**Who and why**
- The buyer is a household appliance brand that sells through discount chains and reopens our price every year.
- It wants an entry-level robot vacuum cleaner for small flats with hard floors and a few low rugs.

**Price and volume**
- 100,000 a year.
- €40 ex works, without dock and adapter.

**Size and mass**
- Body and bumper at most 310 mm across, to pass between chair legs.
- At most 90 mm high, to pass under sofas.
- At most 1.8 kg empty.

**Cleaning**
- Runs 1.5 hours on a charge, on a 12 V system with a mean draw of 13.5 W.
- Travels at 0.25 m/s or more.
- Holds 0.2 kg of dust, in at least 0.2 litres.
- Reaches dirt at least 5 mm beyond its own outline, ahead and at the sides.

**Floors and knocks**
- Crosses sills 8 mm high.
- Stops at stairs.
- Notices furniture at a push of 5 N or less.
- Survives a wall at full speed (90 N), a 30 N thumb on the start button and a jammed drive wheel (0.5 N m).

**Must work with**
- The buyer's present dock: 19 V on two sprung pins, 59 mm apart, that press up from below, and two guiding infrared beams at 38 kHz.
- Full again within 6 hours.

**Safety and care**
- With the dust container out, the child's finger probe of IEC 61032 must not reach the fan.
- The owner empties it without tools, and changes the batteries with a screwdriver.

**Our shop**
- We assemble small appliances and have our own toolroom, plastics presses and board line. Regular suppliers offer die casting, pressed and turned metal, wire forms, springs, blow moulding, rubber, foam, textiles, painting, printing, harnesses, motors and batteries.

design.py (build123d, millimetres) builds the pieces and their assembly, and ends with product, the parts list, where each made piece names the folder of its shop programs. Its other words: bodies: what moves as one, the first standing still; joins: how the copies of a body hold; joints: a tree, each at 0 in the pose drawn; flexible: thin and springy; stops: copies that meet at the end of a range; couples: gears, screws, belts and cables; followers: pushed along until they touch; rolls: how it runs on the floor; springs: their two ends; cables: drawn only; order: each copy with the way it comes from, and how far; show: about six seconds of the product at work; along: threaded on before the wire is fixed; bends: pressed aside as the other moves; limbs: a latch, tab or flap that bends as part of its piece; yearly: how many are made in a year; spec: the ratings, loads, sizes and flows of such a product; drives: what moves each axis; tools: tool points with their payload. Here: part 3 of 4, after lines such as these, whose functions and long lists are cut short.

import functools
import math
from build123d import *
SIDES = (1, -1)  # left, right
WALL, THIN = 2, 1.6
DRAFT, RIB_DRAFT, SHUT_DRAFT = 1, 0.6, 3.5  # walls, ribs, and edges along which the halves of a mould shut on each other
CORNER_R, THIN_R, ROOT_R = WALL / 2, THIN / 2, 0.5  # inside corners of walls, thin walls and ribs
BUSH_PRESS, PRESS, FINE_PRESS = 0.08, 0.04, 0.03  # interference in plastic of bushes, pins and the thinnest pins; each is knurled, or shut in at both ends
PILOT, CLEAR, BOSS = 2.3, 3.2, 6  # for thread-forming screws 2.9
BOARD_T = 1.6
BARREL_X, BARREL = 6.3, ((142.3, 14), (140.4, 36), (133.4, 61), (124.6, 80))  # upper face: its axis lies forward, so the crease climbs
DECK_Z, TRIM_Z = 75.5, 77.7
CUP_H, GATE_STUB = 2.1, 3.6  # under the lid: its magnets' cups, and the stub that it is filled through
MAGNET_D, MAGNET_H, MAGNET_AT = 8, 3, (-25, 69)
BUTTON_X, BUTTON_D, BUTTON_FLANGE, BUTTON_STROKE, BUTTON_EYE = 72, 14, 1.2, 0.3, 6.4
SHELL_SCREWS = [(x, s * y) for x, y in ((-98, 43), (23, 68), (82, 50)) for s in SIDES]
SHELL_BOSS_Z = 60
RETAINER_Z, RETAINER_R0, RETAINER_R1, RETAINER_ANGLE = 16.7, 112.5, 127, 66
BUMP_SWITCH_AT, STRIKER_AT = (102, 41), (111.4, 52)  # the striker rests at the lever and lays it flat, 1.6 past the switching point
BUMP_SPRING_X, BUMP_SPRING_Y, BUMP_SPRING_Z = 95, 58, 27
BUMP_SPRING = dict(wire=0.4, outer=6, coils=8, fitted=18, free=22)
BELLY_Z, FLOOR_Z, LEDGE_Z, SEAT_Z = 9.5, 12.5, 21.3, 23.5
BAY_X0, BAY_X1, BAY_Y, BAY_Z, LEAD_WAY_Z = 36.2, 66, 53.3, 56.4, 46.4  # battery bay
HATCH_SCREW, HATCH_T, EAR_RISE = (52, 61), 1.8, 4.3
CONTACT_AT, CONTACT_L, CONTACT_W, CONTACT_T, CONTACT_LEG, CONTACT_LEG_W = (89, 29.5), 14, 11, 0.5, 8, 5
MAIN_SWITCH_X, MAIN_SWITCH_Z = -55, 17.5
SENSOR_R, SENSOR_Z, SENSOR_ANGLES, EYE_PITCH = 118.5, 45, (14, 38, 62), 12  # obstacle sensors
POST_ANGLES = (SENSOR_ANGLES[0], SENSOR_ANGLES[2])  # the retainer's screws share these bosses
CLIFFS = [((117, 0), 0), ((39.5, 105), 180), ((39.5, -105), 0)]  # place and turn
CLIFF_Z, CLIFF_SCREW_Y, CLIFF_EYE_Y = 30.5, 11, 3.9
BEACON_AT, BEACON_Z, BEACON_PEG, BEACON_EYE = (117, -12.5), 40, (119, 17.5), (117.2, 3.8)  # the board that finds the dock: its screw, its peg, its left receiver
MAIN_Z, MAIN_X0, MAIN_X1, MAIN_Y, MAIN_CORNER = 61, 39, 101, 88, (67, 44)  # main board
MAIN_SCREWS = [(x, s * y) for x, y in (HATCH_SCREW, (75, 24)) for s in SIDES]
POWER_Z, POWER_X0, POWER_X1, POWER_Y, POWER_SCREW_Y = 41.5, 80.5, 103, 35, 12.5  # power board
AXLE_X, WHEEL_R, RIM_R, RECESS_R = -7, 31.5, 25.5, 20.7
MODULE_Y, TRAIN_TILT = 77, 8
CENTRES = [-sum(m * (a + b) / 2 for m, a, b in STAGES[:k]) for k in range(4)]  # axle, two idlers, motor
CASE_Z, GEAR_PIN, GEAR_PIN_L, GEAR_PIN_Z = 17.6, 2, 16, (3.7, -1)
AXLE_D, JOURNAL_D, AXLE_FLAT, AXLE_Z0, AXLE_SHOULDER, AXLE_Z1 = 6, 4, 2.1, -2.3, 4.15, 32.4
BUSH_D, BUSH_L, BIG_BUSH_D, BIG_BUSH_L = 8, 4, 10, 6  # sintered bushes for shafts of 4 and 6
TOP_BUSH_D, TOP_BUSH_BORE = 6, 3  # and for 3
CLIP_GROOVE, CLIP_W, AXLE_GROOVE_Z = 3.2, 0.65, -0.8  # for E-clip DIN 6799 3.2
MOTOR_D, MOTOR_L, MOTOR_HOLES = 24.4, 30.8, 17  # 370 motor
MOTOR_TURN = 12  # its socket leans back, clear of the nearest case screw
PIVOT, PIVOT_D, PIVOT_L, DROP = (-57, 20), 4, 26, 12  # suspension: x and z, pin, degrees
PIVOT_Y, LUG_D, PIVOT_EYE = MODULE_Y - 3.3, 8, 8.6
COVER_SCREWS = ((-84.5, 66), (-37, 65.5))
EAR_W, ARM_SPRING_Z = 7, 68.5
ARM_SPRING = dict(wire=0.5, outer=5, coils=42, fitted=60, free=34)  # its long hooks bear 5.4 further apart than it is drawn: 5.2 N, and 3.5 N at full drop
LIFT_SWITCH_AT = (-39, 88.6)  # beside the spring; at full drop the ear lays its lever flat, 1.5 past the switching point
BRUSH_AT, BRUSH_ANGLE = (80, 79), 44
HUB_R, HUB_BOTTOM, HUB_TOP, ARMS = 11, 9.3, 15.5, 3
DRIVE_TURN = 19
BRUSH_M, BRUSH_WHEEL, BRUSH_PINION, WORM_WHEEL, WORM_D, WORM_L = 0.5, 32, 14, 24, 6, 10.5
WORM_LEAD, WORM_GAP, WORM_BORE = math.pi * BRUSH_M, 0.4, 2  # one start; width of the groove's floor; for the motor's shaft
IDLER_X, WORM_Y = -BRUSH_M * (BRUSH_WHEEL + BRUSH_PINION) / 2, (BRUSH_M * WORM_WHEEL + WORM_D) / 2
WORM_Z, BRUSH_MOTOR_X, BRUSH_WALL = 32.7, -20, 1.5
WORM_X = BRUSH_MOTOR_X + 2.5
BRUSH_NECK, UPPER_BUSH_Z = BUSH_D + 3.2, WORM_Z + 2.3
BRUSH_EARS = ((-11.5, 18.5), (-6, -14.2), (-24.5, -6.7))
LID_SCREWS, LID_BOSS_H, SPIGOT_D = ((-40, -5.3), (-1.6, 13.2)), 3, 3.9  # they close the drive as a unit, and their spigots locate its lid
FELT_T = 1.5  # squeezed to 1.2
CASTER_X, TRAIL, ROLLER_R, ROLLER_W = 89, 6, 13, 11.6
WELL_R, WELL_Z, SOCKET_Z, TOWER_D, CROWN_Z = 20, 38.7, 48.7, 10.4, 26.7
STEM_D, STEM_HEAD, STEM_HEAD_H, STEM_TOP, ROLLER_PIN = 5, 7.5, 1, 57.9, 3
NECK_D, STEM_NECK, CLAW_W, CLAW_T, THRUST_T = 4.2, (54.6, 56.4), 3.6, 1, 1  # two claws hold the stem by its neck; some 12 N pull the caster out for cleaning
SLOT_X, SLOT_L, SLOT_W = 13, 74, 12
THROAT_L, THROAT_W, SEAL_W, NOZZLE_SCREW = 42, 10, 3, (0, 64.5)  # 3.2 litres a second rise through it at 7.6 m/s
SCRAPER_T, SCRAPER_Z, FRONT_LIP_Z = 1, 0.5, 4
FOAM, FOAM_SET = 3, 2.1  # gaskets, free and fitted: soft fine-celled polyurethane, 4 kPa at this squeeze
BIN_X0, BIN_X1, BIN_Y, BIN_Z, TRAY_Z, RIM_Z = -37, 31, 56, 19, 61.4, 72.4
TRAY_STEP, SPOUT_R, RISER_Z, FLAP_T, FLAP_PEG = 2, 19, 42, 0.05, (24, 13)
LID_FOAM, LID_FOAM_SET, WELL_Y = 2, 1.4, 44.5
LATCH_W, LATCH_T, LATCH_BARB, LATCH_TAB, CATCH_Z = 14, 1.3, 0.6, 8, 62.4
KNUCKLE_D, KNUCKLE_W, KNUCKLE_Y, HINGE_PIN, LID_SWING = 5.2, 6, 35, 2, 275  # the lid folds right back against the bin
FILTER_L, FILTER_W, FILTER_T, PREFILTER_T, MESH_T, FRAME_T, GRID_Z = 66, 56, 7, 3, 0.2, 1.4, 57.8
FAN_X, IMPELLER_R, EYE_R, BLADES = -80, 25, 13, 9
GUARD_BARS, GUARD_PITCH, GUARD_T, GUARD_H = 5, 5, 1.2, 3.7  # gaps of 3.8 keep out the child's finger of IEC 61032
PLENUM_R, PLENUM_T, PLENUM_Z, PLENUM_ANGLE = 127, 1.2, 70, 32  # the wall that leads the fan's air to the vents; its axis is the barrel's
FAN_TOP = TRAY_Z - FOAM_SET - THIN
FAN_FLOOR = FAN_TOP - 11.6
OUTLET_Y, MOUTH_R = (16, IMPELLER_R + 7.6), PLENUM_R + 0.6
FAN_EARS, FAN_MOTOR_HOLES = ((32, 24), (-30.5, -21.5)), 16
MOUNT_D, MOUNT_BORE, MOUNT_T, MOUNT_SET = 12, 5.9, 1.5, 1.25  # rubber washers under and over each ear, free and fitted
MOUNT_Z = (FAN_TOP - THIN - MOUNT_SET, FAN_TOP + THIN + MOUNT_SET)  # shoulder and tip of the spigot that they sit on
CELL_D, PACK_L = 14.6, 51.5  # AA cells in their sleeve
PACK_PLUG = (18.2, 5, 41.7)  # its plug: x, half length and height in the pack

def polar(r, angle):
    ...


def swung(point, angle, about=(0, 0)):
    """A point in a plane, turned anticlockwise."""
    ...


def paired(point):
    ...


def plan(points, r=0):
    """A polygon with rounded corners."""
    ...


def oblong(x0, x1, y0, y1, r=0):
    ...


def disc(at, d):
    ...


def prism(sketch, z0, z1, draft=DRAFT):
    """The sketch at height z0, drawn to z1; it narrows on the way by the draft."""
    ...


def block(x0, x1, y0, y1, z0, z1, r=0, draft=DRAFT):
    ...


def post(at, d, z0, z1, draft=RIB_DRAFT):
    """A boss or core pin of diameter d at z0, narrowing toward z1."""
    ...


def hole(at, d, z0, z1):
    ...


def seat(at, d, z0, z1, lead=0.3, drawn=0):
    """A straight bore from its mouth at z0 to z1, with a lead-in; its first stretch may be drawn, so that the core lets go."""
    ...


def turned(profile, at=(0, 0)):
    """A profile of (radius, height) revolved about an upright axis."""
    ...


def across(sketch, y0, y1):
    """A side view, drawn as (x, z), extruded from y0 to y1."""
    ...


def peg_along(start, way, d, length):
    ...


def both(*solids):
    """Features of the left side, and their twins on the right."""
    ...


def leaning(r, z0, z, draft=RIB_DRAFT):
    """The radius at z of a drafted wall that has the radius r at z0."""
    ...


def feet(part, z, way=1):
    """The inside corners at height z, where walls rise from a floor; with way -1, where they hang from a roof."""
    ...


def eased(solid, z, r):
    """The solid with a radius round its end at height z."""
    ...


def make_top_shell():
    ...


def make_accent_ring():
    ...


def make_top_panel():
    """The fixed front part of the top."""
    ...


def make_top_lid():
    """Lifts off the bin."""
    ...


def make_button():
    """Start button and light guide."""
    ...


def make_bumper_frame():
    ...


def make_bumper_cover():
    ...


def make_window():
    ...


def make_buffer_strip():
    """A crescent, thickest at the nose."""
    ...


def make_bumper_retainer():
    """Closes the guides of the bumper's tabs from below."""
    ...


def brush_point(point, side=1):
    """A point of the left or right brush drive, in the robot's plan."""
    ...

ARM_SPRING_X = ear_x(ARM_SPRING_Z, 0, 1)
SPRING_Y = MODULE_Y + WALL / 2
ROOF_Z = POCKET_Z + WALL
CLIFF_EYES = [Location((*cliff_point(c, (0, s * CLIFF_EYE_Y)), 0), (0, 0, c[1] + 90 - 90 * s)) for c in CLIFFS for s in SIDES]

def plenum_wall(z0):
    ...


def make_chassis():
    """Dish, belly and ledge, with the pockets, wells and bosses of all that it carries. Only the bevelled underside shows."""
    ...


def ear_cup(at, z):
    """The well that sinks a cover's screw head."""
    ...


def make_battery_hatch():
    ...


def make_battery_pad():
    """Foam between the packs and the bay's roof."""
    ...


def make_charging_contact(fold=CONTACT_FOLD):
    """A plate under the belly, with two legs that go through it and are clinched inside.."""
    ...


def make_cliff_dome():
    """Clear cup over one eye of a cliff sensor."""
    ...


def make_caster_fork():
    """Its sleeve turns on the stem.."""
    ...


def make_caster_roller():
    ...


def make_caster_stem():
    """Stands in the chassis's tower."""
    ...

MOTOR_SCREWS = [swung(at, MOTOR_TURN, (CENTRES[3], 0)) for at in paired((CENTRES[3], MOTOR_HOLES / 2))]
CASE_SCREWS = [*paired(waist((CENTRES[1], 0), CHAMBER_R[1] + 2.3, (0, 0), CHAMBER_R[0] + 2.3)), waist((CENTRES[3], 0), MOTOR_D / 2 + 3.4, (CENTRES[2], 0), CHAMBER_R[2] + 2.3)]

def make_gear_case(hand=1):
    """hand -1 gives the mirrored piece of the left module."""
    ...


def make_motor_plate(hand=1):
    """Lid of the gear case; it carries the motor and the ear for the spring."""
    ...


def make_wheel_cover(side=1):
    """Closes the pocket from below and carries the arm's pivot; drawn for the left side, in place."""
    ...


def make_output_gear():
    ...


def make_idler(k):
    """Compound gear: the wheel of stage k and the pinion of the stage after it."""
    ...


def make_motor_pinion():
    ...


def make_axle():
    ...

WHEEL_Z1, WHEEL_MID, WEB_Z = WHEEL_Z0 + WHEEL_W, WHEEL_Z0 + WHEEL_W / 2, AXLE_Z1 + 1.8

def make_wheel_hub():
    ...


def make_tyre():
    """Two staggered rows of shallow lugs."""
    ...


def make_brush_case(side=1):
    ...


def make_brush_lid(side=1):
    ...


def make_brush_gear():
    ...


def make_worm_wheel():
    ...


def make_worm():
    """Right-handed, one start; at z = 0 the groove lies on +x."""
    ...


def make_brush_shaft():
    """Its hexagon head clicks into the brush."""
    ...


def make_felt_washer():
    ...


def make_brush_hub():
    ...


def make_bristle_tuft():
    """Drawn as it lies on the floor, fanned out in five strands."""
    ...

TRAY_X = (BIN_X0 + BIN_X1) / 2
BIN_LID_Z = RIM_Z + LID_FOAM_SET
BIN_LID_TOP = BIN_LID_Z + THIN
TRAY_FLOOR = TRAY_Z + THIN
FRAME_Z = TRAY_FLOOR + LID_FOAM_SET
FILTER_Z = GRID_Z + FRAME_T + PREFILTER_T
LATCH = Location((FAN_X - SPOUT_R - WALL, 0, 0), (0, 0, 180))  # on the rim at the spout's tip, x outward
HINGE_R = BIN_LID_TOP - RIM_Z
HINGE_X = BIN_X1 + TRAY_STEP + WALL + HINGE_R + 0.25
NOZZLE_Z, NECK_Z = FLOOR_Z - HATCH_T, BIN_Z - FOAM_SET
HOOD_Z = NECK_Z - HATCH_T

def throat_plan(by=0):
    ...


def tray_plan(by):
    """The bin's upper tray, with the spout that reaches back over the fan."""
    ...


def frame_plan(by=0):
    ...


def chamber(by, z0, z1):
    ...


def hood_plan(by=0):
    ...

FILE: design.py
def make_nozzle():
    """A bevelled plate, with a hood that reaches up through the chassis to the bin."""
    sx, sy = NOZZLE_SCREW
    half = [(SLOT_X + SLOT_W, SLOT_L / 2 + 6), (sx + 7, sy + 7), (sx - 7, sy + 7)]
    outline = plan([*half, *((u, -v) for u, v in half[::-1])], 3)
    with BuildPart() as nozzle:
        add([prism(outline, FLOOR_Z, FLOOR_Z - 0.6, 0), prism(outline, FLOOR_Z - 0.6, NOZZLE_Z, 60), prism(hood_plan(WALL), NECK_Z, FLOOR_Z, -DRAFT)])
        add(both(post(NOZZLE_SCREW, 9.3, FLOOR_Z, NOZZLE_Z + EAR_RISE, 2)))
        add([prism(hood_plan(), HOOD_Z, NOZZLE_Z, -RIB_DRAFT), prism(throat_plan(), HOOD_Z, NECK_Z, 0), *both(*ear_cup(NOZZLE_SCREW, NOZZLE_Z))], mode=Mode.SUBTRACT)
    return nozzle.part


def make_scraper(edge_z=SCRAPER_Z):
    """A rubber strip along a wall of the hood: the scraper behind, and the shorter lip in front that keeps the air low."""
    with BuildPart() as scraper:
        with BuildSketch():
            RectangleRounded(HOOD_Z - edge_z, SLOT_L - 2, 1)
        extrude(amount=SCRAPER_T)
    return scraper.part


def gasket(outer, inner, thick):
    with BuildPart() as seal:
        with BuildSketch():
            add(outer)
            add(inner, mode=Mode.SUBTRACT)
        extrude(amount=thick)
    return seal.part


def make_inlet_gasket():
    return gasket(throat_plan(SEAL_W), throat_plan(), FOAM)


def make_fan_gasket():
    return gasket(disc((0, 0), 2 * SPOUT_R - 1), disc((0, 0), 2 * EYE_R + 2), FOAM)


def make_lid_gasket():
    return gasket(tray_plan(TRAY_STEP + WALL), tray_plan(TRAY_STEP - THIN + 0.2), LID_FOAM)


def make_filter_gasket():
    return gasket(frame_plan(), frame_plan(-3.2), LID_FOAM)


def make_fan_mount():
    return gasket(disc((0, 0), MOUNT_D), disc((0, 0), MOUNT_BORE), MOUNT_T)


def hinge_core(y, d):
    return peg_along((HINGE_X, y, RIM_Z), (0, 1, 0), d, 2 * BIN_Y)


def make_bin():
    """Dust rises through the riser and its flap; the air goes on up through the filter and back along the spout."""
    y = THROAT_L / 2
    with BuildPart() as bin_:
        add([eased(chamber(0, TRAY_Z, BIN_Z), BIN_Z, THIN), prism(tray_plan(TRAY_STEP), RIM_Z, TRAY_Z), prism(tray_plan(TRAY_STEP + WALL), RIM_Z - THIN, RIM_Z, 0)])
        fillet(feet(bin_.part, TRAY_Z, -1) + feet(bin_.part, RIM_Z - THIN, -1), THIN_R)
        add([LATCH * block(-WALL - 1, 0, y - 0.8, y + 0.8, RIM_Z, CATCH_Z, draft=RIB_DRAFT) for y in (-4, 0, 4)])  # catches for the lid's latch
        with BuildSketch() as knuckle:
            add([disc((HINGE_X, RIM_Z), KNUCKLE_D), oblong(BIN_X1 + 1, HINGE_X, RIM_Z - KNUCKLE_D / 2, RIM_Z)])
        add(both(across(knuckle.sketch, KNUCKLE_Y, KNUCKLE_Y + KNUCKLE_W)))
        add(both(hinge_core(KNUCKLE_Y - 1, HINGE_PIN)), mode=Mode.SUBTRACT)
        add([chamber(-THIN, TRAY_FLOOR, BIN_Z + THIN), prism(tray_plan(TRAY_STEP - THIN), RIM_Z, TRAY_FLOOR)], mode=Mode.SUBTRACT)
        add(block(SLOT_X - THROAT_W / 2 - THIN, BIN_X1 - 0.9, -y - THIN, y + THIN, BIN_Z + THIN, RISER_Z, 1))  # riser, and the shelf that carries the flap
        add([prism(throat_plan(), BIN_Z, RISER_Z), block(SLOT_X + THROAT_W / 2 + THIN, BIN_X1 - 2.4, -y, y, BIN_Z, RISER_Z - THIN, 1)], mode=Mode.SUBTRACT)
        fillet(feet(bin_.part, RISER_Z), ROOT_R)
        fillet(feet(bin_.part, BIN_Z + THIN) + feet(bin_.part, RISER_Z - THIN, -1) + feet(bin_.part, TRAY_FLOOR), THIN_R)
        add([post(at, 2.9, RISER_Z, RISER_Z + 1.5, 3) for at in paired(FLAP_PEG)])
        add(hole((FAN_X, 0), 2 * EYE_R + 2, TRAY_Z, TRAY_FLOOR), mode=Mode.SUBTRACT)
    return bin_.part


def make_inlet_flap():
    """Glued along its pegs; some 50 Pa of the fan's 600 lift its free 15 mm."""
    with BuildPart() as flap:
        with BuildSketch(Plane.XY.offset(RISER_Z)):
            add(oblong(SLOT_X - THROAT_W / 2 - 1, FLAP_PEG[0] + 4.6, -THROAT_L / 2 - 1, THROAT_L / 2 + 1, 2))
            with Locations(*paired(FLAP_PEG)):
                Circle(1.5, mode=Mode.SUBTRACT)
        extrude(amount=FLAP_T)
    return flap.part


def filter_plan(by=0):
    return oblong(TRAY_X - FILTER_W / 2 - by, TRAY_X + FILTER_W / 2 + by, -FILTER_L / 2 - by, FILTER_L / 2 + by, 1 + by)


def make_filter_frame():
    """A basket for the foam and the cartridge, with the mesh under its grid. Its pull tab fits only in the spout, and upright: any other way round the lid stays open."""
    top, floor = FRAME_Z + FRAME_T, GRID_Z + FRAME_T
    with BuildPart() as frame:
        add([prism(frame_plan(), FRAME_Z, top, 0), prism(filter_plan(FRAME_T + 0.1), GRID_Z, FRAME_Z, -RIB_DRAFT)])
        add([block(BIN_X0 - 14, BIN_X0 + 2, -4, 4, FRAME_Z, top, 1.5, 0), block(BIN_X0 - 13, BIN_X0 + 4, -0.8, 0.8, top, RIM_Z + 0.6)])
        add(prism(filter_plan(0.1), floor, top, -RIB_DRAFT), mode=Mode.SUBTRACT)
        fillet(feet(frame.part, floor) + feet(frame.part, FRAME_Z, -1) + feet(frame.part, top), ROOT_R)
        with BuildSketch(Plane.XY.offset(GRID_Z)):
            with Locations((TRAY_X, 0)), GridLocations((FILTER_W - 3) / 3, (FILTER_L - 3) / 3, 3, 3):
                RectangleRounded((FILTER_W - 3) / 3 - 1.6, (FILTER_L - 3) / 3 - 1.6, 1.5)
        extrude(amount=FRAME_T, mode=Mode.SUBTRACT)
    return frame.part


def make_filter_mesh():
    """Washable nylon mesh: it keeps hair and grit in the bin."""
    with BuildPart() as mesh:
        with BuildSketch():
            add(filter_plan(FRAME_T))
        extrude(amount=MESH_T)
    return mesh.part


def make_filter_foam():
    """Washable open-celled foam: it keeps lint off the paper."""
    with BuildPart() as foam:
        with BuildSketch():
            add(filter_plan())
        extrude(amount=PREFILTER_T)
    return foam.part


def latch_taper(x0, x1):
    """The latch, its tab and its window narrow downward between the same two faces."""
    y = leaning(LATCH_W / 2, BIN_LID_Z, BIN_LID_TOP, -SHUT_DRAFT)
    return block(x0, x1, -y, y, BIN_LID_TOP, CATCH_Z - 3, draft=SHUT_DRAFT)


def latch_window():
    """The window over the latch of the bin's lid, with the room above its barb."""
    return LATCH * (latch_taper(-1.8, 5) & block(-5, 0.15, -LATCH_W, LATCH_W, BIN_LID_TOP, CATCH_Z - 0.05, draft=RIB_DRAFT))


def make_bin_lid():
    """Hinged at the front; one latch holds it, and lifting the latch's tab opens it. A rib all round presses the filter's frame on its gasket,
    two more hold the cartridge down, and two finger wells are the bin's handle."""
    frame_top, spout = FRAME_Z + FRAME_T, SPOUT_R - TRAY_STEP - 0.75
    back, end = LATCH_T + 0.1, CATCH_Z - 2.4
    with BuildPart() as lid:
        with BuildSketch() as outline:
            add([tray_plan(TRAY_STEP + WALL), LATCH * oblong(-6, back, -LATCH_W / 2 - 4, LATCH_W / 2 + 4)])
        add(prism(outline.sketch, BIN_LID_Z, BIN_LID_TOP, 0))
        add(prism(tray_plan(0.05), BIN_LID_Z, frame_top, RIB_DRAFT).cut(prism(tray_plan(-1.55), BIN_LID_Z, frame_top, -RIB_DRAFT)))
        add(both(block(BIN_X0 + 0.5, BIN_X1 - 0.8, spout - 0.6, spout + 0.6, BIN_LID_Z, FILTER_Z + FILTER_T, draft=RIB_DRAFT)))
        well = frame_top + 0.5
        add(both(eased(block(TRAY_X - 18, TRAY_X + 18, WELL_Y - 8, WELL_Y + 8, BIN_LID_Z, well, 6, 3), well, THIN_R + THIN)))
        add(both(eased(block(TRAY_X - 16.5, TRAY_X + 16.5, WELL_Y - 6.5, WELL_Y + 6.5, BIN_LID_TOP, well + THIN, 4.5, 3), well + THIN, THIN_R)), mode=Mode.SUBTRACT)
        fillet(feet(lid.part, BIN_LID_Z, -1), ROOT_R)
        with BuildSketch() as knuckle:
            add([disc((HINGE_X, RIM_Z), 2 * HINGE_R), oblong(HINGE_X - HINGE_R, HINGE_X, RIM_Z, BIN_LID_Z), oblong(BIN_X1, HINGE_X, BIN_LID_Z, BIN_LID_TOP)])
        add(both(across(knuckle.sketch, KNUCKLE_Y - KNUCKLE_W - 0.2, KNUCKLE_Y - 0.2)))
        add(both(hinge_core(KNUCKLE_Y - KNUCKLE_W - 1, HINGE_PIN + 0.1)), mode=Mode.SUBTRACT)
        section = plan([(0, BIN_LID_Z), (back, BIN_LID_Z), (back + 0.13, end + 1.8), (LATCH_TAB, end + 1.8), (LATCH_TAB, end), (0.5, end),
                        (-LATCH_BARB - 0.1, CATCH_Z - 0.55), (-LATCH_BARB - 0.1, CATCH_Z - 0.05), (0, CATCH_Z - 0.05)])
        add(LATCH * (across(section, -LATCH_W, LATCH_W) & latch_taper(-5, 15)))
        add(latch_window(), mode=Mode.SUBTRACT)
    return lid.part


def volute_plan(by=0, mouth=0):
    """Two half circles that open out anticlockwise, and the outlet toward the tail."""
    r0, r1, r2 = IMPELLER_R + 2, IMPELLER_R + 4.6, OUTLET_Y[1]
    with BuildSketch() as outline:
        with BuildLine():
            ThreePointArc((0, r0 + by), (-(r0 + r1) / 2 - by, (r0 - r1) / 2), (0, -r1 - by))
            ThreePointArc((0, -r1 - by), ((r1 + r2) / 2 + by, (r2 - r1) / 2), (0, r2 + by))
            Line((0, r2 + by), (0, r0 + by))
        make_face()
        add(oblong(-50, 0, OUTLET_Y[0] - by, r2 + by))
        add(disc((BARREL_X - FAN_X, 0), 2 * (MOUTH_R + mouth)), mode=Mode.INTERSECT)
    return outline.sketch


def fan_flange(mouth=0):
    with BuildSketch() as outline:
        add(volute_plan(THIN, mouth))
        for x, y in FAN_EARS:
            with Locations((x * 0.9, y * 0.9)):
                SlotCenterToCenter(math.hypot(x, y) * 0.2, MOUNT_D, rotation=math.degrees(math.atan2(y, x)))
    return outline.sketch


def volute_room():
    return prism(volute_plan(0, 4), FAN_TOP, FAN_FLOOR)


def outlet_end():
    """The casing's mouth leans, and lies in the notch of the plenum's wall."""
    return post((BARREL_X - FAN_X, 0), 2 * MOUTH_R, FAN_TOP, FAN_FLOOR - THIN, SHUT_DRAFT)


def make_fan_casing():
    with BuildPart() as casing:
        add([prism(volute_plan(THIN, 2), FAN_TOP, FAN_FLOOR - THIN), prism(fan_flange(2), FAN_TOP, FAN_TOP - THIN)])
        add(volute_room(), mode=Mode.SUBTRACT)
        fillet(feet(casing.part, FAN_FLOOR), THIN_R)
        add(outlet_end(), mode=Mode.INTERSECT)
        add([hole(at, MOUNT_BORE + 0.6, FAN_TOP - THIN, FAN_TOP) for at in FAN_EARS], mode=Mode.SUBTRACT)
        add([hole(at, d, FAN_FLOOR - THIN, FAN_FLOOR) for at, d in (((0, 0), 8.1), *((p, 2.7) for p in paired((0, FAN_MOTOR_HOLES / 2))))], mode=Mode.SUBTRACT)
    return casing.part


def make_fan_cover():
    with BuildPart() as cover:
        add(prism(fan_flange(), FAN_TOP, FAN_TOP + THIN, 0))
        add(prism(volute_plan(-0.15, -0.2), FAN_TOP, FAN_TOP - 0.5, 0))  # locates it in the casing
        add([hole(at, MOUNT_BORE + 0.6, FAN_TOP, FAN_TOP + THIN) for at in FAN_EARS] + [seat((0, 0), 2 * EYE_R, FAN_TOP + THIN, FAN_TOP - 1, 0.9)], mode=Mode.SUBTRACT)
        bars = [block(-15, 15, y - GUARD_T / 2, y + GUARD_T / 2, FAN_TOP - 0.5, FAN_TOP - 0.5 + GUARD_H) for y in ((k - (GUARD_BARS - 1) / 2) * GUARD_PITCH for k in range(GUARD_BARS))]
        reach = post((0, 0), 2 * EYE_R + 1.8, FAN_TOP - 0.5, FAN_TOP + GUARD_H, DRAFT)
        add([bar & reach for bar in (*bars, bars[GUARD_BARS // 2].rotate(Axis.Z, 90))])  # keeps a finger out while the bin is away
        fin = plenum_wall(FAN_TOP + THIN).moved(Location((-FAN_X, 0, 0)))
        add(fin & block(-60, 0, OUTLET_Y[0] - THIN, OUTLET_Y[1] + THIN, FAN_TOP + THIN, PLENUM_Z))  # closes the wall's notch over the outlet
    return cover.part


def make_impeller():
    """Open impeller with blades that curve back."""
    z0, top = FAN_FLOOR + 2.8, FAN_TOP - 1.1
    with BuildSketch() as blade:
        with BuildLine():
            for turn in (0, 1):
                ThreePointArc(*(polar(r, a + turn * math.degrees(2 / r)) for r, a in ((EYE_R - 1, 0), (18, -27), (IMPELLER_R - 0.3, -50))))
            for r, a in ((EYE_R - 1, 0), (IMPELLER_R - 0.3, -50)):
                Line(polar(r, a), polar(r, a + math.degrees(2 / r)))
        make_face()
    with BuildPart() as impeller:
        add(turned([(0, z0 - 1), (3.2, z0 - 1), (3.3, z0), (IMPELLER_R, z0), (IMPELLER_R, z0 + 1.3), (4.6, z0 + 1.3), (3.2, z0 + 2.8), (3, z0 + 5.5), (0, z0 + 5.5)]))
        with PolarLocations(0, BLADES):
            add(prism(blade.sketch, z0 + 1.3, top, RIB_DRAFT))
        add(seat((0, 0), 3, z0 - 1, z0 + 6), mode=Mode.SUBTRACT)
    return impeller.part


# ---------------------------------------------------------------- circuit boards
ENCODER_T, ENCODER_TABS, TAB_HOLE = 1.2, 8.5, 1.8
SENSOR_BOARD = (-13, 3.9, 10.5)  # rear edge, front edge and half width, from its screw
CLIFF_BOARD = (-10, 5.3, -7.5, 15)
BEACON_BOARD = (112.3, 121.6, -17, 20)
PLUG_NOTCH = (0.8, 5.5)  # depth and half width, in the beacon board's rear edge


def board(outline, holes, thick=BOARD_T):
    with BuildPart() as card:
        with BuildSketch():
            add(outline)
            add([disc(at, d) for at, d in holes], mode=Mode.SUBTRACT)
        extrude(amount=thick)
    return card.part


def make_main_board():
    half = [(MAIN_X0, MAIN_Y), (MAIN_CORNER[0], MAIN_Y), (MAIN_X1, MAIN_CORNER[1])]
    return board(plan([*half, *((x, -y) for x, y in half[::-1])], 2), [(at, CLEAR) for at in MAIN_SCREWS] + [(at, 11) for at in SHELL_SCREWS[4:]])


def make_power_board():
    """A notch goes round the caster's tower."""
    r = TOWER_D / 2 + 0.6
    with BuildSketch() as outline:
        add(oblong(POWER_X0, POWER_X1, -POWER_Y, POWER_Y, 2))
        add([disc((CASTER_X, 0), 2 * r), oblong(POWER_X0 - 1, CASTER_X, -r, r)], mode=Mode.SUBTRACT)
    return board(outline.sketch, [(at, CLEAR) for at in paired((CASTER_X, POWER_SCREW_Y))])


def make_obstacle_board():
    x0, x1, y = SENSOR_BOARD
    return board(oblong(x0, x1, -y, y, 1.5), [((0, 0), CLEAR)])


def make_cliff_board():
    return board(oblong(*CLIFF_BOARD, 2), [((0, CLIFF_SCREW_Y), CLEAR)])


def make_beacon_board():
    """A notch lets the JST PH plug of the front cliff board pass."""
    rear, (depth, half) = BEACON_BOARD[0], PLUG_NOTCH
    with BuildSketch() as outline:
        add(oblong(*BEACON_BOARD, 1.5))
        add(oblong(rear - 2, rear + depth, -half, half, 1), mode=Mode.SUBTRACT)
    return board(outline.sketch, [(BEACON_AT, CLEAR), (BEACON_PEG, 2)])


def make_encoder_board():
    """Sits on the motor's two tabs; its socket stands on the straight edge."""
    with BuildSketch() as outline:
        Circle(MOTOR_D / 2)
        add(oblong(-6.5, 6.5, 0, 14.3, 1))
    return board(outline.sketch, [((0, 0), 7), ((ENCODER_TABS, 0), TAB_HOLE), ((-ENCODER_TABS, 0), TAB_HOLE)], ENCODER_T)


# ---------------------------------------------------------------- bought parts
WASHER_T = 0.8
SWITCH_PITCH, SWITCH_T, LEVER_HINGE, LEVER_L, LEVER_LIFT, LEVER_SWING = 6.5, 5.8, (-5.4, 5.3), 18, 12.5, 13.2
TAG_PITCH = 5.08  # a microswitch's tags, from the lever's hinge on: common, make, break
TACT_TOP = MAIN_Z + BOARD_T + 5


def make_screw(d, length, head, high, point):
    """Pan head with a cross recess; the shank points to -z."""
    with BuildPart() as screw:
        add(turned([(0, -length), (point[0] / 2, -length), (d / 2, point[1] - length), (d / 2, 0), (head / 2, 0), (head / 2, high * 0.5), (head * 0.44, high * 0.8), (head * 0.3, high), (0, high)]))
        add([block(-a, a, -b, b, high, high * 0.35, draft=8) for a, b in ((d * 0.5, d * 0.13), (d * 0.13, d * 0.5))], mode=Mode.SUBTRACT)
    return screw.part


def make_tapping_screw(d, length):
    return make_screw(d, length, *{2.9: (5.5, 2.4), 2.2: (4.2, 1.8)}[d], (0.2 * d, 0.8 * d))


def make_machine_screw(length):
    return make_screw(2.5, length, 5, 2.1, (1.9, 0.3))


def make_ring(outer, bore, high, edge=0.2):
    """Dowel pins, magnets, bushes, washers and the springs' envelopes."""
    with BuildPart() as ring:
        Cylinder(outer / 2, high, align=(Align.CENTER, Align.CENTER, Align.MIN))
        if edge:
            chamfer(ring.edges().filter_by(GeomType.CIRCLE), edge)
        if bore:
            Hole(bore / 2)
    return ring.part


def make_spring(spring):
    return make_ring(spring["outer"], spring["outer"] - 2 * spring["wire"], spring["fitted"], 0)


def make_e_clip():
    with BuildPart() as clip:
        with BuildSketch():
            Circle(3.5)
            Circle(CLIP_GROOVE / 2, mode=Mode.SUBTRACT)
            Polygon((0, -1.35), (1.2, -1.35), (4, -2.2), (4, 2.2), (1.2, 1.35), (0, 1.35), align=None, mode=Mode.SUBTRACT)
        extrude(amount=0.6)
    return clip.part


def make_wheel_motor():
    r = MOTOR_D / 2
    with BuildPart() as motor:
        add(turned([(1.02, 1.6), (3.2, 1.6), (3.2, 0), (r - 0.8, 0), (r, -0.8), (r, 2 - MOTOR_L), (r - 0.4, 2 - MOTOR_L), (r - 0.4, -MOTOR_L), (3.2, -MOTOR_L), (3.2, -MOTOR_L - 1.5), (1.02, -MOTOR_L - 1.5)]))
        add([block(s * ENCODER_TABS - 0.2, s * ENCODER_TABS + 0.2, -0.8, 0.8, -MOTOR_L, -MOTOR_L - 2.6, draft=0) for s in SIDES])
        add([hole(at, 2.5, 0, -3.5) for at in paired((0, MOTOR_HOLES / 2))], mode=Mode.SUBTRACT)
    return motor.part


def make_wheel_motor_shaft():
    """Its front end is knurled for the pinion."""
    with BuildPart() as shaft:
        add(turned([(0, -MOTOR_L - 5.8), (0.8, -MOTOR_L - 5.8), (1, -MOTOR_L - 5.6), (1, 2.4), (1 + PRESS / 2, 2.6), (1 + PRESS / 2, 6.7), (0.8, 7), (0, 7)]))
    return shaft.part

def make_knurled_pin(d, length, knurl, grip):
    """Knurled at the end that goes in last, to grip more than its diameter."""
    r, half = d / 2, length / 2
    with BuildPart() as pin:
        add(turned([(0, -half), (r - 0.3, -half), (r, 0.3 - half), (r, half - knurl), (r + grip / 2, half - knurl + 0.3), (r + grip / 2, half), (0, half)]))
    return pin.part


def make_brush_motor():
    """With plus on its +x tag it turns anticlockwise, seen from the shaft's end."""
    with BuildPart() as motor:
        for d, z0, z1 in ((20.1, 0, -20), (19.1, -20, -25)):
            with BuildSketch(Plane.XY.offset(z0)):
                Circle(d / 2)
                Rectangle(d + 1, d - 5, mode=Mode.INTERSECT)
            extrude(amount=z1 - z0)
        add([hole((0, 0), 6.1, 0, 1.6), hole((0, 0), 6.1, -25, -26.5), *(block(s * 6.6 - 0.2, s * 6.6 + 0.2, -1, 1, -25, -28.5, draft=0) for s in SIDES)])
        add(hole((0, 0), 2.04, 2, -24), mode=Mode.SUBTRACT)
    return motor.part


def make_brush_motor_shaft():
    """Its end is knurled for the worm."""
    with BuildPart() as shaft:
        add(turned([(0, -23.8), (1, -23.8), (1, 3), (1 + PRESS / 2, 3.2), (1 + PRESS / 2, 8.7), (0.8, 9), (0, 9)]))
    return shaft.part


def make_fan_motor():
    with BuildPart() as motor:
        add(turned([(0, -22), (13.5, -22), (14, -21.5), (14, -0.8), (13.2, 0), (4, 0), (4, 1.5), (1.52, 1.5), (1.52, -19), (0, -19)]))
        add(block(-4, 4, 10, 17, -22, -17, draft=0))  # socket of its driver
        add([hole(at, 2.5, 0, -4) for at in paired((0, FAN_MOTOR_HOLES / 2))], mode=Mode.SUBTRACT)
    return motor.part


def make_fan_motor_shaft():
    """Its end is knurled for the impeller."""
    with BuildPart() as shaft:
        add(turned([(0, -18.8), (1.5, -18.8), (1.5, 3), (1.5 + FINE_PRESS / 2, 3.2), (1.5 + FINE_PRESS / 2, 9.4), (1.3, 9.7), (0, 9.7)]))
    return shaft.part


def pack_cells():
    """(x, z) of a pack's five cells: three in the rear column, two nested ahead of them."""
    r = CELL_D / 2
    return [(r, r + k * CELL_D) for k in range(3)] + [(r + CELL_D * math.cos(math.pi / 6), CELL_D * (k + 1)) for k in range(2)]


def make_battery_pack():
    cells = pack_cells()
    with BuildPart() as pack:
        with BuildSketch(Plane.XZ):
            add(plan([cells[k] for k in (0, 3, 4, 2)]))
            offset(amount=CELL_D / 2)
        extrude(amount=PACK_L / 2, both=True)
        x, y, z = PACK_PLUG
        add(block(x - 2.2, x + 2.2, -y, y, z - 5.1, z + 3.1, draft=0))
    return pack.part


def make_filter():
    """Pleated paper in a frame."""
    pleats, x = 22, FILTER_W / 2 - 1
    zigzag = [(TRAY_X - x + k * x / pleats, FILTER_T if k % 2 else 1.2) for k in range(2 * pleats + 1)]
    with BuildPart() as cartridge:
        with BuildSketch():
            add(filter_plan())
            add(oblong(TRAY_X - x, TRAY_X + x, 1 - FILTER_L / 2, FILTER_L / 2 - 1), mode=Mode.SUBTRACT)
        extrude(amount=FILTER_T)
        add(across(plan([(TRAY_X + x, 0), (TRAY_X - x, 0), *zigzag]), 1 - FILTER_L / 2, FILTER_L / 2 - 1))
    return cartridge.part


def make_microswitch():
    with BuildPart() as case:
        add(block(-6.4, 6.4, -1.5, 5, 0, SWITCH_T, 0.4, 0))
        add([block(x - 0.25, x + 0.25, -5, -1.5, 2.3, 3.5, draft=0) for x in (-TAG_PITCH, 0, TAG_PITCH)])
        add([hole((s * SWITCH_PITCH / 2, 0), 2, 0, SWITCH_T) for s in SIDES], mode=Mode.SUBTRACT)
        add([hole(LEVER_HINGE, 2, z, z + 1.2) for z in (0, SWITCH_T - 1.2)])  # cheeks of the lever's hinge
        add([block(-2.75, -0.25, 2.2, 5, 2.05, 3.75, draft=0), hole(LEVER_HINGE, 1.3, 0.4, SWITCH_T - 0.4)], mode=Mode.SUBTRACT)
    return case.part


def make_microswitch_lever():
    with BuildPart() as lever:
        with Locations(Location((*LEVER_HINGE, SWITCH_T / 2), (0, 0, LEVER_LIFT))):
            Cylinder(0.6, SWITCH_T - 0.9)
            with Locations((LEVER_L / 2, 0, 0)):
                Box(LEVER_L, 0.3, 3.2)
        add(peg_along((-1.5, 4, SWITCH_T / 2), (0, 1, 0), 1.6, 2.06))  # plunger
    return lever.part


def make_main_switch():
    with BuildPart() as housing:
        add([block(-7.5, 7.5, -5.25, 5.25, 0, 1.5, 1, 10), block(-6.6, 6.6, -4.1, 4.1, 0, -10.5, draft=0)])
        add([across(plan([(s * 6.55, -THIN + 0.3), (s * 7.3, -2.4), (s * 6.55, -6.8)]), -1.9, 1.9) for s in SIDES])  # snap wedges
        add([block(x - 0.4, x + 0.4, -1.4, 1.4, -10.5, -16.5, draft=0) for x in (0, 5)])
        add([block(-5.6, 5.6, -3.4, 3.4, -4, 2, draft=0), peg_along((0, -3.85, 0.75), (0, 1, 0), 1.3, 7.7)], mode=Mode.SUBTRACT)
    return housing.part


def make_main_switch_rocker():
    with BuildPart() as rocker:
        with BuildSketch(Plane.XZ):
            with Locations(Location((0, 0.75), 11)):
                Circle(5.45)
                Polygon((0, 1.05), (-5.45, 2.1), (-5.45, -2), (5.45, -2), (5.45, 2.1), align=None, mode=Mode.INTERSECT)
        extrude(amount=3.25, both=True)
        add(peg_along((0, -3.8, 0.75), (0, 1, 0), 1.2, 7.6))
    return rocker.part


def make_tact_switch():
    with BuildPart() as switch:
        add([block(-3, 3, -3, 3, 0, 3.5, draft=0), *(block(-4.4, 4.4, y - 0.35, y + 0.35, 0, 0.3, draft=0) for y in (-2.25, 2.25))])
        add(hole((0, 0), 3.6, 3.5, 1.5), mode=Mode.SUBTRACT)
    return switch.part


def make_tact_plunger():
    with BuildPart() as plunger:
        add(hole((0, 0), 3.5, 1.5 + BUTTON_STROKE, 5))
    return plunger.part


# ---------------------------------------------------------------- places
UP, DOWN, FORE, AFT = (0, 0, 1), (0, 0, -1), (1, 0, 0), (-1, 0, 0)
FLIP = Rot(180, 0, 0)


def module(side, x=0, y=0, z=0):
    """A place in a wheel module; y is up on both sides."""
    c, s = polar(1, TRAIN_TILT)
    return Plane((AXLE_X, side * MODULE_Y, WHEEL_R), x_dir=(c, 0, -s), z_dir=(0, side, 0)).location * Pos(x, -side * y, z)


def wheel_motor(side):
    return module(side, CENTRES[3]) * Rot(0, 0, -side * MOTOR_TURN)


def encoder(side):
    return wheel_motor(side) * Pos(0, 0, -MOTOR_L) * (FLIP if side > 0 else Rot(0, 180, 0))


def drive(side, x=0, y=0, z=0):
    """A place in a brush drive."""
    return Location((*brush_point((x, y), side), z), (0, 0, side * DRIVE_TURN))


def brush_motor(side):
    """Both worms are right-handed, so both motors turn the same way, and lie the same way up."""
    return drive(side, BRUSH_MOTOR_X, WORM_Y, WORM_Z) * Plane((0, 0, 0), x_dir=(0, -1, 0), z_dir=FORE).location


def worm_place(side):
    """Its chamfered end toward the motor, and its groove on a tooth of the wheel."""
    return brush_motor(side) * Pos(0, 0, WORM_X + WORM_L - BRUSH_MOTOR_X) * FLIP * Rot(0, 0, 90 * (1 - side) - 360 * (WORM_X + WORM_L - IDLER_X) / WORM_LEAD)


def brush(side, arm=0):
    return Location((BRUSH_AT[0], side * BRUSH_AT[1], 0), (0, 0, side * BRUSH_ANGLE + arm * 360 / ARMS))


def switch(at, z, facing, side):
    """A microswitch on its pegs; the left one lies upside down, so that the pair is symmetric."""
    return Plane((at[0], side * at[1], z + SWITCH_T * (side > 0)), x_dir=(0, side * facing, 0), z_dir=(0, 0, -side)).location


def lying(x, y, z, way):
    return Plane((x, y, z), z_dir=way).location


def point(place, x=0, y=0, z=0):
    return [round(v, 3) for v in (place * Pos(x, y, z)).position]


def heading(place, x=0, y=0, z=1):
    return [round(v, 4) for v in (place * Pos(x, y, z)).position - place.position]


SWITCHES = [switch(BUMP_SWITCH_AT, SEAT_Z, 1, s) for s in SIDES] + [switch(LIFT_SWITCH_AT, ROOF_Z, -1, s) for s in SIDES]
MAIN_SWITCH = Plane((MAIN_SWITCH_X, 0, MAIN_SWITCH_Z), x_dir=(0, 1, 0), z_dir=DOWN).location
OBSTACLE_BOARDS = [Location((*polar(SENSOR_R, s * a), SENSOR_Z), (0, 0, s * a)) for a in SENSOR_ANGLES for s in SIDES]
CLIFF_BOARDS = [Location((*at, CLIFF_Z), (0, 0, turn)) for at, turn in CLIFFS]
FAN_MOTOR = Pos(FAN_X, 0, FAN_FLOOR - THIN)
PACKS = [Pos(BAY_X0 + 1.1, s * (PACK_L / 2 + 0.3), BELLY_Z + HATCH_T) for s in SIDES]
CONTACTS = [Pos(*at, BELLY_Z - CONTACT_T) for at in paired(CONTACT_AT)]
SCREWS = {  # thread-forming, 2.9 x 9.5
    "shell": [Pos(*at, SHELL_BOSS_Z - WALL) * FLIP for at in SHELL_SCREWS],
    "covers": [Pos(*at, FLOOR_Z + EAR_RISE - HATCH_T) * FLIP for p in COVER_SCREWS for at in paired(p)],
    "hatch": [Pos(*at, BELLY_Z + EAR_RISE - HATCH_T) * FLIP for at in paired(HATCH_SCREW)],
    "nozzle": [Pos(*at, NOZZLE_Z + EAR_RISE - HATCH_T) * FLIP for at in paired(NOZZLE_SCREW)],
    "drives": [drive(s, *at, WORM_Z + BRUSH_WALL) for s in SIDES for at in BRUSH_EARS],
    "fan": [Pos(FAN_X + x, y, MOUNT_Z[1] + WASHER_T) for x, y in FAN_EARS],
    "main": [Pos(*at, MAIN_Z + BOARD_T) for at in MAIN_SCREWS],
    "power": [Pos(*at, POWER_Z + BOARD_T) for at in paired((CASTER_X, POWER_SCREW_Y))],
    "obstacle": [place * Pos(0, 0, BOARD_T) for place in OBSTACLE_BOARDS],
    "cliff": [place * Pos(0, CLIFF_SCREW_Y, BOARD_T) for place in CLIFF_BOARDS],
    "beacon": [Pos(*BEACON_AT, BEACON_Z + BOARD_T)],
}
LONG_SCREWS = {  # thread-forming, 2.9 x 13
    "retainer": [Pos(*at, RETAINER_Z) * FLIP for a in POST_ANGLES for at in paired(polar(SENSOR_R, a))],
}

if __name__ == "__main__":
    screw, long_screw, case_screw, motor_screw = make_tapping_screw(2.9, 9.5), make_tapping_screw(2.9, 13), make_tapping_screw(2.2, 9.5), make_machine_screw(5)
    tuft, magnet, microswitch, lever = make_bristle_tuft(), make_ring(MAGNET_D, 0, MAGNET_H), make_microswitch(), make_microswitch_lever()

    def copies(piece, places):
        return [place * piece for place in places]

    def in_modules(piece, x=0, z=0):
        return copies(piece, [module(s, x, 0, z) for s in SIDES])

    assembly = Compound(children=[
        Location() * make_chassis(),  # Chassis-1
        Location() * make_top_shell(),  # Top shell-1
        Location() * make_accent_ring(),  # Accent ring-1
        Location() * make_top_panel(),  # Top panel-1
        Location() * make_top_lid(),  # Top lid-1
        *copies(magnet, [Pos(*at, z) for z in (DECK_Z - 2.3 - MAGNET_H, DECK_Z - CUP_H) for at in paired(MAGNET_AT)]),  # Lid magnet
        Pos(BUTTON_X, 0, 0) * make_button(),  # Button-1
        Location() * make_bumper_frame(),  # Bumper frame-1
        Location() * make_bumper_cover(),  # Bumper cover-1
        Location() * make_window(),  # Window-1
        Location() * make_buffer_strip(),  # Buffer strip-1
        Location() * make_bumper_retainer(),  # Bumper retainer-1
        *copies(make_spring(BUMP_SPRING), [lying(BUMP_SPRING_X, s * BUMP_SPRING_Y, BUMP_SPRING_Z, FORE) for s in SIDES]),  # Bumper spring
        *copies(microswitch, SWITCHES[:2]),  # Bump switch
        *copies(lever, SWITCHES[:2]),  # Bump switch lever
        *copies(microswitch, SWITCHES[2:]),  # Lift switch
        *copies(lever, SWITCHES[2:]),  # Lift switch lever
        module(1) * make_gear_case(-1),  # Left gear case-1
        module(-1) * make_gear_case(),  # Right gear case-1
        module(1) * make_motor_plate(-1),  # Left motor plate-1
        module(-1) * make_motor_plate(),  # Right motor plate-1
        Location() * make_wheel_cover(),  # Left wheel cover-1
        Location() * make_wheel_cover(-1),  # Right wheel cover-1
        *copies(make_ring(PIVOT_D, 0, PIVOT_L, 0.4), [lying(PIVOT[0], s * PIVOT_Y, PIVOT[1], (0, s, 0)) for s in SIDES]),  # Pivot pin
        *copies(make_spring(ARM_SPRING), [lying(ARM_SPRING_X, s * SPRING_Y, ARM_SPRING_Z, FORE) for s in SIDES]),  # Suspension spring
        *copies(make_wheel_motor(), map(wheel_motor, SIDES)),  # Wheel motor
        *in_modules(make_wheel_motor_shaft(), CENTRES[3]),  # Wheel motor shaft
        *in_modules(make_ring(13, 2.04, 2.5), CENTRES[3], -MOTOR_L - 5.7),  # Encoder magnet
        *copies(make_encoder_board(), map(encoder, SIDES)),  # Encoder board
        *in_modules(make_motor_pinion(), CENTRES[3]),  # Motor pinion
        *in_modules(make_idler(2), CENTRES[2]),  # First idler
        *in_modules(make_idler(1), CENTRES[1]),  # Second idler
        *in_modules(make_output_gear()),  # Output gear
        *copies(make_ring(GEAR_PIN, 0, GEAR_PIN_L), [*(module(s, x, 0, z) for s in SIDES for x, z in zip(CENTRES[1:], GEAR_PIN_Z)), *(drive(s, IDLER_X, 0, SEAT_Z + 0.9) for s in SIDES)]),  # Gear pin
        *copies(make_ring(BUSH_D, JOURNAL_D, BUSH_L), [*map(module, SIDES), *(drive(s, z=RETAINER_Z) for s in SIDES)]),  # Small bush
        *copies(make_ring(TOP_BUSH_D, TOP_BUSH_BORE, BUSH_L), [drive(s, z=UPPER_BUSH_Z) for s in SIDES]),  # Top bush
        *in_modules(make_ring(BIG_BUSH_D, AXLE_D, BIG_BUSH_L), 0, CASE_Z),  # Large bush
        *in_modules(make_axle()),  # Axle
        *in_modules(make_e_clip(), 0, AXLE_GROOVE_Z + 0.025),  # E-clip
        *in_modules(make_wheel_hub()),  # Wheel hub
        *in_modules(make_tyre()),  # Tyre
        *in_modules(make_machine_screw(8), 0, WEB_Z),  # Wheel screw
        *copies(case_screw, [module(s, *at) * FLIP for s in SIDES for at in CASE_SCREWS] + [drive(s, *at, WORM_Z + LID_BOSS_H) for s in SIDES for at in LID_SCREWS]),  # Case screw
        *copies(motor_screw, [*(module(s, *at, WALL) for s in SIDES for at in MOTOR_SCREWS), *(FAN_MOTOR * Pos(0, s * FAN_MOTOR_HOLES / 2, THIN) for s in SIDES)]),  # Motor screw
        Pos(CASTER_X, 0, 0) * make_caster_fork(),  # Caster fork-1
        Pos(CASTER_X, 0, 0) * make_caster_stem(),  # Caster stem-1
        Pos(CASTER_X, 0, WELL_Z - THRUST_T) * make_ring(10, 5.3, THRUST_T, 0),  # Caster washer-1
        lying(CASTER_X - TRAIL, 0, ROLLER_R, (0, 1, 0)) * make_caster_roller(),  # Caster roller-1
        lying(CASTER_X - TRAIL, 0, ROLLER_R, (0, 1, 0)) * make_knurled_pin(ROLLER_PIN, 16, 2, BUSH_PRESS),  # Roller pin-1
        drive(1) * make_brush_case(),  # Left brush case-1
        drive(-1) * make_brush_case(-1),  # Right brush case-1
        drive(1) * make_brush_lid(),  # Left brush lid-1
        drive(-1) * make_brush_lid(-1),  # Right brush lid-1
        *copies(make_brush_motor(), map(brush_motor, SIDES)),  # Brush motor
        *copies(make_brush_motor_shaft(), map(brush_motor, SIDES)),  # Brush motor shaft
        *copies(make_worm(), map(worm_place, SIDES)),  # Worm
        *copies(make_worm_wheel(), [drive(s, IDLER_X) for s in SIDES]),  # Worm wheel
        *copies(make_brush_gear(), map(drive, SIDES)),  # Brush gear
        *copies(make_brush_shaft(), map(brush, SIDES)),  # Brush shaft
        *copies(make_felt_washer(), [drive(s, z=RETAINER_Z - FELT_T) for s in SIDES]),  # Felt washer
        *copies(make_brush_hub(), map(brush, SIDES)),  # Brush hub
        *copies(tuft, [brush(s, k) for s in SIDES for k in range(ARMS)]),  # Bristle tuft
        Location() * make_nozzle(),  # Nozzle-1
        lying(SLOT_X - SLOT_W / 2, 0, (HOOD_Z + SCRAPER_Z) / 2, FORE) * make_scraper(),  # Scraper-1
        lying(SLOT_X + SLOT_W / 2 - SCRAPER_T, 0, (HOOD_Z + FRONT_LIP_Z) / 2, FORE) * make_scraper(FRONT_LIP_Z),  # Front lip-1
        Pos(0, 0, NECK_Z) * make_inlet_gasket(),  # Inlet gasket-1
        Location() * make_bin(),  # Bin-1
        Location() * make_inlet_flap(),  # Inlet flap-1
        Pos(0, 0, FRAME_Z - LID_FOAM) * make_filter_gasket(),  # Filter gasket-1
        Location() * make_filter_frame(),  # Filter frame-1
        Pos(0, 0, GRID_Z - MESH_T) * make_filter_mesh(),  # Filter mesh-1
        Pos(0, 0, GRID_Z + FRAME_T) * make_filter_foam(),  # Filter foam-1
        Pos(0, 0, FILTER_Z) * make_filter(),  # Filter-1
        Pos(0, 0, BIN_LID_Z - LID_FOAM) * make_lid_gasket(),  # Lid gasket-1
        Location() * make_bin_lid(),  # Bin lid-1
        *copies(make_knurled_pin(HINGE_PIN, 2 * KNUCKLE_W, 5, FINE_PRESS), [lying(HINGE_X, s * KNUCKLE_Y, RIM_Z, (0, s, 0)) for s in SIDES]),  # Hinge pin
        Pos(FAN_X, 0, 0) * make_fan_casing(),  # Fan casing-1
        Pos(FAN_X, 0, 0) * make_fan_cover(),  # Fan cover-1
        Pos(FAN_X, 0, 0) * make_impeller(),  # Impeller-1
        FAN_MOTOR * make_fan_motor(),  # Fan motor-1
        FAN_MOTOR * make_fan_motor_shaft(),  # Fan motor shaft-1
        Pos(FAN_X, 0, FAN_TOP + THIN) * make_fan_gasket(),  # Fan gasket-1
        *copies(make_fan_mount(), [Pos(FAN_X + x, y, z) for z in (FAN_TOP - THIN - MOUNT_T, FAN_TOP + THIN) for x, y in FAN_EARS]),  # Fan mount
        *copies(make_ring(9, CLEAR, WASHER_T, 0), [Pos(FAN_X + x, y, MOUNT_Z[1]) for x, y in FAN_EARS]),  # Fan washer
        *copies(make_battery_pack(), PACKS),  # Battery pack
        Pos(BAY_X0 + 8.4, 0, BAY_Z - 2) * make_battery_pad(),  # Battery pad-1
        Location() * make_battery_hatch(),  # Battery hatch-1
        *copies(make_charging_contact(), CONTACTS),  # Charging contact
        MAIN_SWITCH * make_main_switch(),  # Main switch-1
        MAIN_SWITCH * make_main_switch_rocker(),  # Main switch rocker-1
        Pos(0, 0, MAIN_Z) * make_main_board(),  # Main board-1
        Pos(BUTTON_X, 0, MAIN_Z + BOARD_T) * make_tact_switch(),  # Start switch-1
        Pos(BUTTON_X, 0, MAIN_Z + BOARD_T) * make_tact_plunger(),  # Start switch plunger-1
        Pos(0, 0, POWER_Z) * make_power_board(),  # Power board-1
        *copies(make_obstacle_board(), OBSTACLE_BOARDS),  # Obstacle board
        *copies(make_cliff_board(), CLIFF_BOARDS),  # Cliff board
        *copies(make_cliff_dome(), CLIFF_EYES),  # Cliff dome
        Pos(0, 0, BEACON_Z) * make_beacon_board(),  # Beacon board-1
        *copies(screw, [place for group in SCREWS.values() for place in group]),  # Screw
        *copies(long_screw, [place for group in LONG_SCREWS.values() for place in group]),  # Long screw
    ])


# ---------------------------------------------------------------- sockets and cables
# Rails
#   12 V: two NiMH packs of 6 V in series, through a resettable fuse of 2.5 A and the main switch; 1.1 A in use, 2.5 A at the peak.
#   3.3 V: linear regulator on the main board, 60 mA. Diodes feed it from the packs or from the dock, so a flat robot starts on the dock.
#     All sensors hang on a switched branch of it. Under 10 V the controller cuts that off and sleeps, and the packs then give 0.07 mA.
#   19 V: from the dock through the two contacts, a fuse and a diode. A step-down stage on the main board charges with 0.45 A, in four and a half hours.
#     The controller reads current, voltage and both packs' heat; 0.8 A latches the stage off, and a second switch conducts only while the program keeps toggling a pin.
# Loads and inputs, each with a keyed plug on the main board. Plugs of one series and pin count have one pin-out, so a swapped lead does no harm:
#   two ways are JST PH for the motors and ZH for the microswitches; four ways are EH for the packs and XH between the boards.
#   Wheel motors: one H-bridge each, which limits the motor to 0.6 A; five cores to the encoder board, which carries the Hall sensor too.
#   Brush motors: one MOSFET, diode and shunt each; the controller cuts off at 0.25 A; two wires.  Fan: a MOSFET, 0.7 A; two wires.
#   Bump and lift switches: inputs with pull-ups; two wires each.
#   Obstacle and cliff boards: pulsed lamp, ground and signal. The signal's pull-up stays on, so daylight is read between the pulses and taken off.
#   Beacon board: two receivers of 38 kHz, for the dock's left and right beam; four cores.
#   The main switch is the stop: it lies in the packs' plus, ahead of every drive.
SOCKET_SET, SOCKET_Z_MAIN, PLUG_H = 1, MAIN_Z + BOARD_T + 2.4, 7  # mouth inside the edge; height of the wires; an upright plug
SLANT = math.degrees(math.atan2(MAIN_X1 - MAIN_CORNER[0], MAIN_Y - MAIN_CORNER[1]))


def on_slant(along):
    return swung((MAIN_CORNER[0], MAIN_Y - along), SLANT, (MAIN_CORNER[0], MAIN_Y))


SIDE_SOCKETS = {  # on the main board's left half, and mirrored: place on the edge, and the way it faces
    "wheel": ((MAIN_X0, 73.5), 180), "lift": ((MAIN_X0, 83.8), 180), "cliff": ((53, MAIN_Y), 90), "outer": ((62.2, MAIN_Y), 90),
    "brush": (on_slant(19.5), SLANT), "middle": (on_slant(27.7), SLANT), "bump": ((MAIN_X1, 37.5), 0), "inner": ((MAIN_X1, 26.2), 0),
}
MAIN_SOCKETS = {(name, s): ((x, s * y), s * facing) for name, ((x, y), facing) in SIDE_SOCKETS.items() for s in SIDES}
MAIN_SOCKETS.update({("fan", 1): (on_slant(12), SLANT), ("cliff", 0): ((MAIN_X1, 0), 0), ("power", 0): ((MAIN_X1, -13), 0), ("beacon", 0): ((MAIN_X1, 11.8), 0)})
POWER_SOCKETS = {"left pack": (84.4, 23), "right pack": (84.4, -23), "switch": (92.5, -30), "dock": (92.5, 30), "output": (98.5, -13)}  # upright, their ways along y
OBSTACLE_SOCKET, CLIFF_SOCKET, BEACON_SOCKET, ENCODER_SOCKET = -9.7, -6.6, (115.1, 11.8), (0, 14, ENCODER_T + 1.6)
FINE_WIRE, WIRE, POWER_WIRE = 0.9, 1.1, 1.4
FINE_PITCH = 1.5  # JST ZH
PAIR, SENSOR_CORES = ((1, "red"), (-1, "black")), ("yellow", "black", "red")


def plugged(name, side, out, k=0, deep=0):
    """The last two corners of a cable that ends in a socket of the main board; k picks the first or the second of two ways."""
    (x, y), facing = MAIN_SOCKETS[name, side]
    return [(*swung((x + u, y - k), facing, (x, y)), SOCKET_Z_MAIN) for u in (out, -SOCKET_SET - deep)]


def row(name, side, pitch=2):
    """The step from one way of that socket to the next."""
    return Vector(*polar(pitch, MAIN_SOCKETS[name, side][1] + 90))


def upright(name, z, k=0):
    """The last two corners of a cable that ends in a socket of the power board."""
    x, y = POWER_SOCKETS[name]
    return [(x, y + k, z), (x, y + k, POWER_Z + BOARD_T + PLUG_H)]


def rounded(corners, most=10):
    """Points and headings along a polygon whose corners are rounded as widely as its legs allow."""
    at = [Vector(*c) for c in corners]
    legs = [b - a for a, b in zip(at, at[1:])]
    turns = [0, *(math.tan(math.radians(a.get_angle(b)) / 2) for a, b in zip(legs, legs[1:])), 0]
    room = [leg.length / (a + b) for leg, a, b in zip(legs, turns, turns[1:])]
    ways = [leg.normalized() for leg in legs]
    marks = [(at[0], ways[0])]
    for k in range(1, len(legs)):
        back = turns[k] * min(most, room[k - 1], room[k])
        marks += [(at[k] - ways[k - 1] * back, ways[k - 1]), (at[k] + ways[k] * back, ways[k])]
    marks.append((at[-1], ways[-1]))
    return [marks[0], *(b for a, b in zip(marks, marks[1:]) if (a[0] - b[0]).length > 0.05)]


def cable(d, colour, marks, first="frame"):
    through = [[first if k < 2 else "frame", [round(v, 2) for v in at], [round(v, 3) for v in way]] for k, (at, way) in enumerate(marks)]
    return {"d": d, "finish": f"{colour} plastic", "through": through}


def ribbon(d, colours, corners, rows, first="frame", flat=0):
    """Cores side by side. They fan out to the ways of the socket at each end, and after a flat stretch twist evenly from the one row into the other."""
    marks, sideways, run = rounded(corners), [rows[0].normalized()], [0]
    for (a, before), (b, after) in zip(marks, marks[1:]):
        bend = before.cross(after)
        sideways.append(sideways[-1].rotate(Axis((0, 0, 0), bend), before.get_angle(after)) if bend.length > 1e-6 else sideways[-1])
        run.append(run[-1] + (b - a).length)
    twist = math.degrees(math.atan2(sideways[-1].cross(rows[1]).dot(marks[-1][1]), sideways[-1].dot(rows[1])))
    steps = []
    for (_, way), side, s in zip(marks, sideways, run):
        pitch = max(d + 0.05, rows[0].length - s / 30, rows[1].length - (run[-1] - s) / 30)
        steps.append(side.rotate(Axis((0, 0, 0), way), twist * max(0, s - flat) / (run[-1] - flat)) * pitch)
    return [cable(d, colour, [(at + step * (k - (len(colours) - 1) / 2), way) for (at, way), step in zip(marks, steps)], first) for k, colour in enumerate(colours)]


def sensor_cable(place, socket, z, corners, name, side):
    """Up out of a sensor board's socket to the height z, and on to the main board."""
    start = point(place, socket, 0, BOARD_T + PLUG_H - 1)
    return ribbon(FINE_WIRE, SENSOR_CORES, [start, (*start[:2], z), *corners], (Vector(heading(place, 0, 2, 0)), row(name, side)))
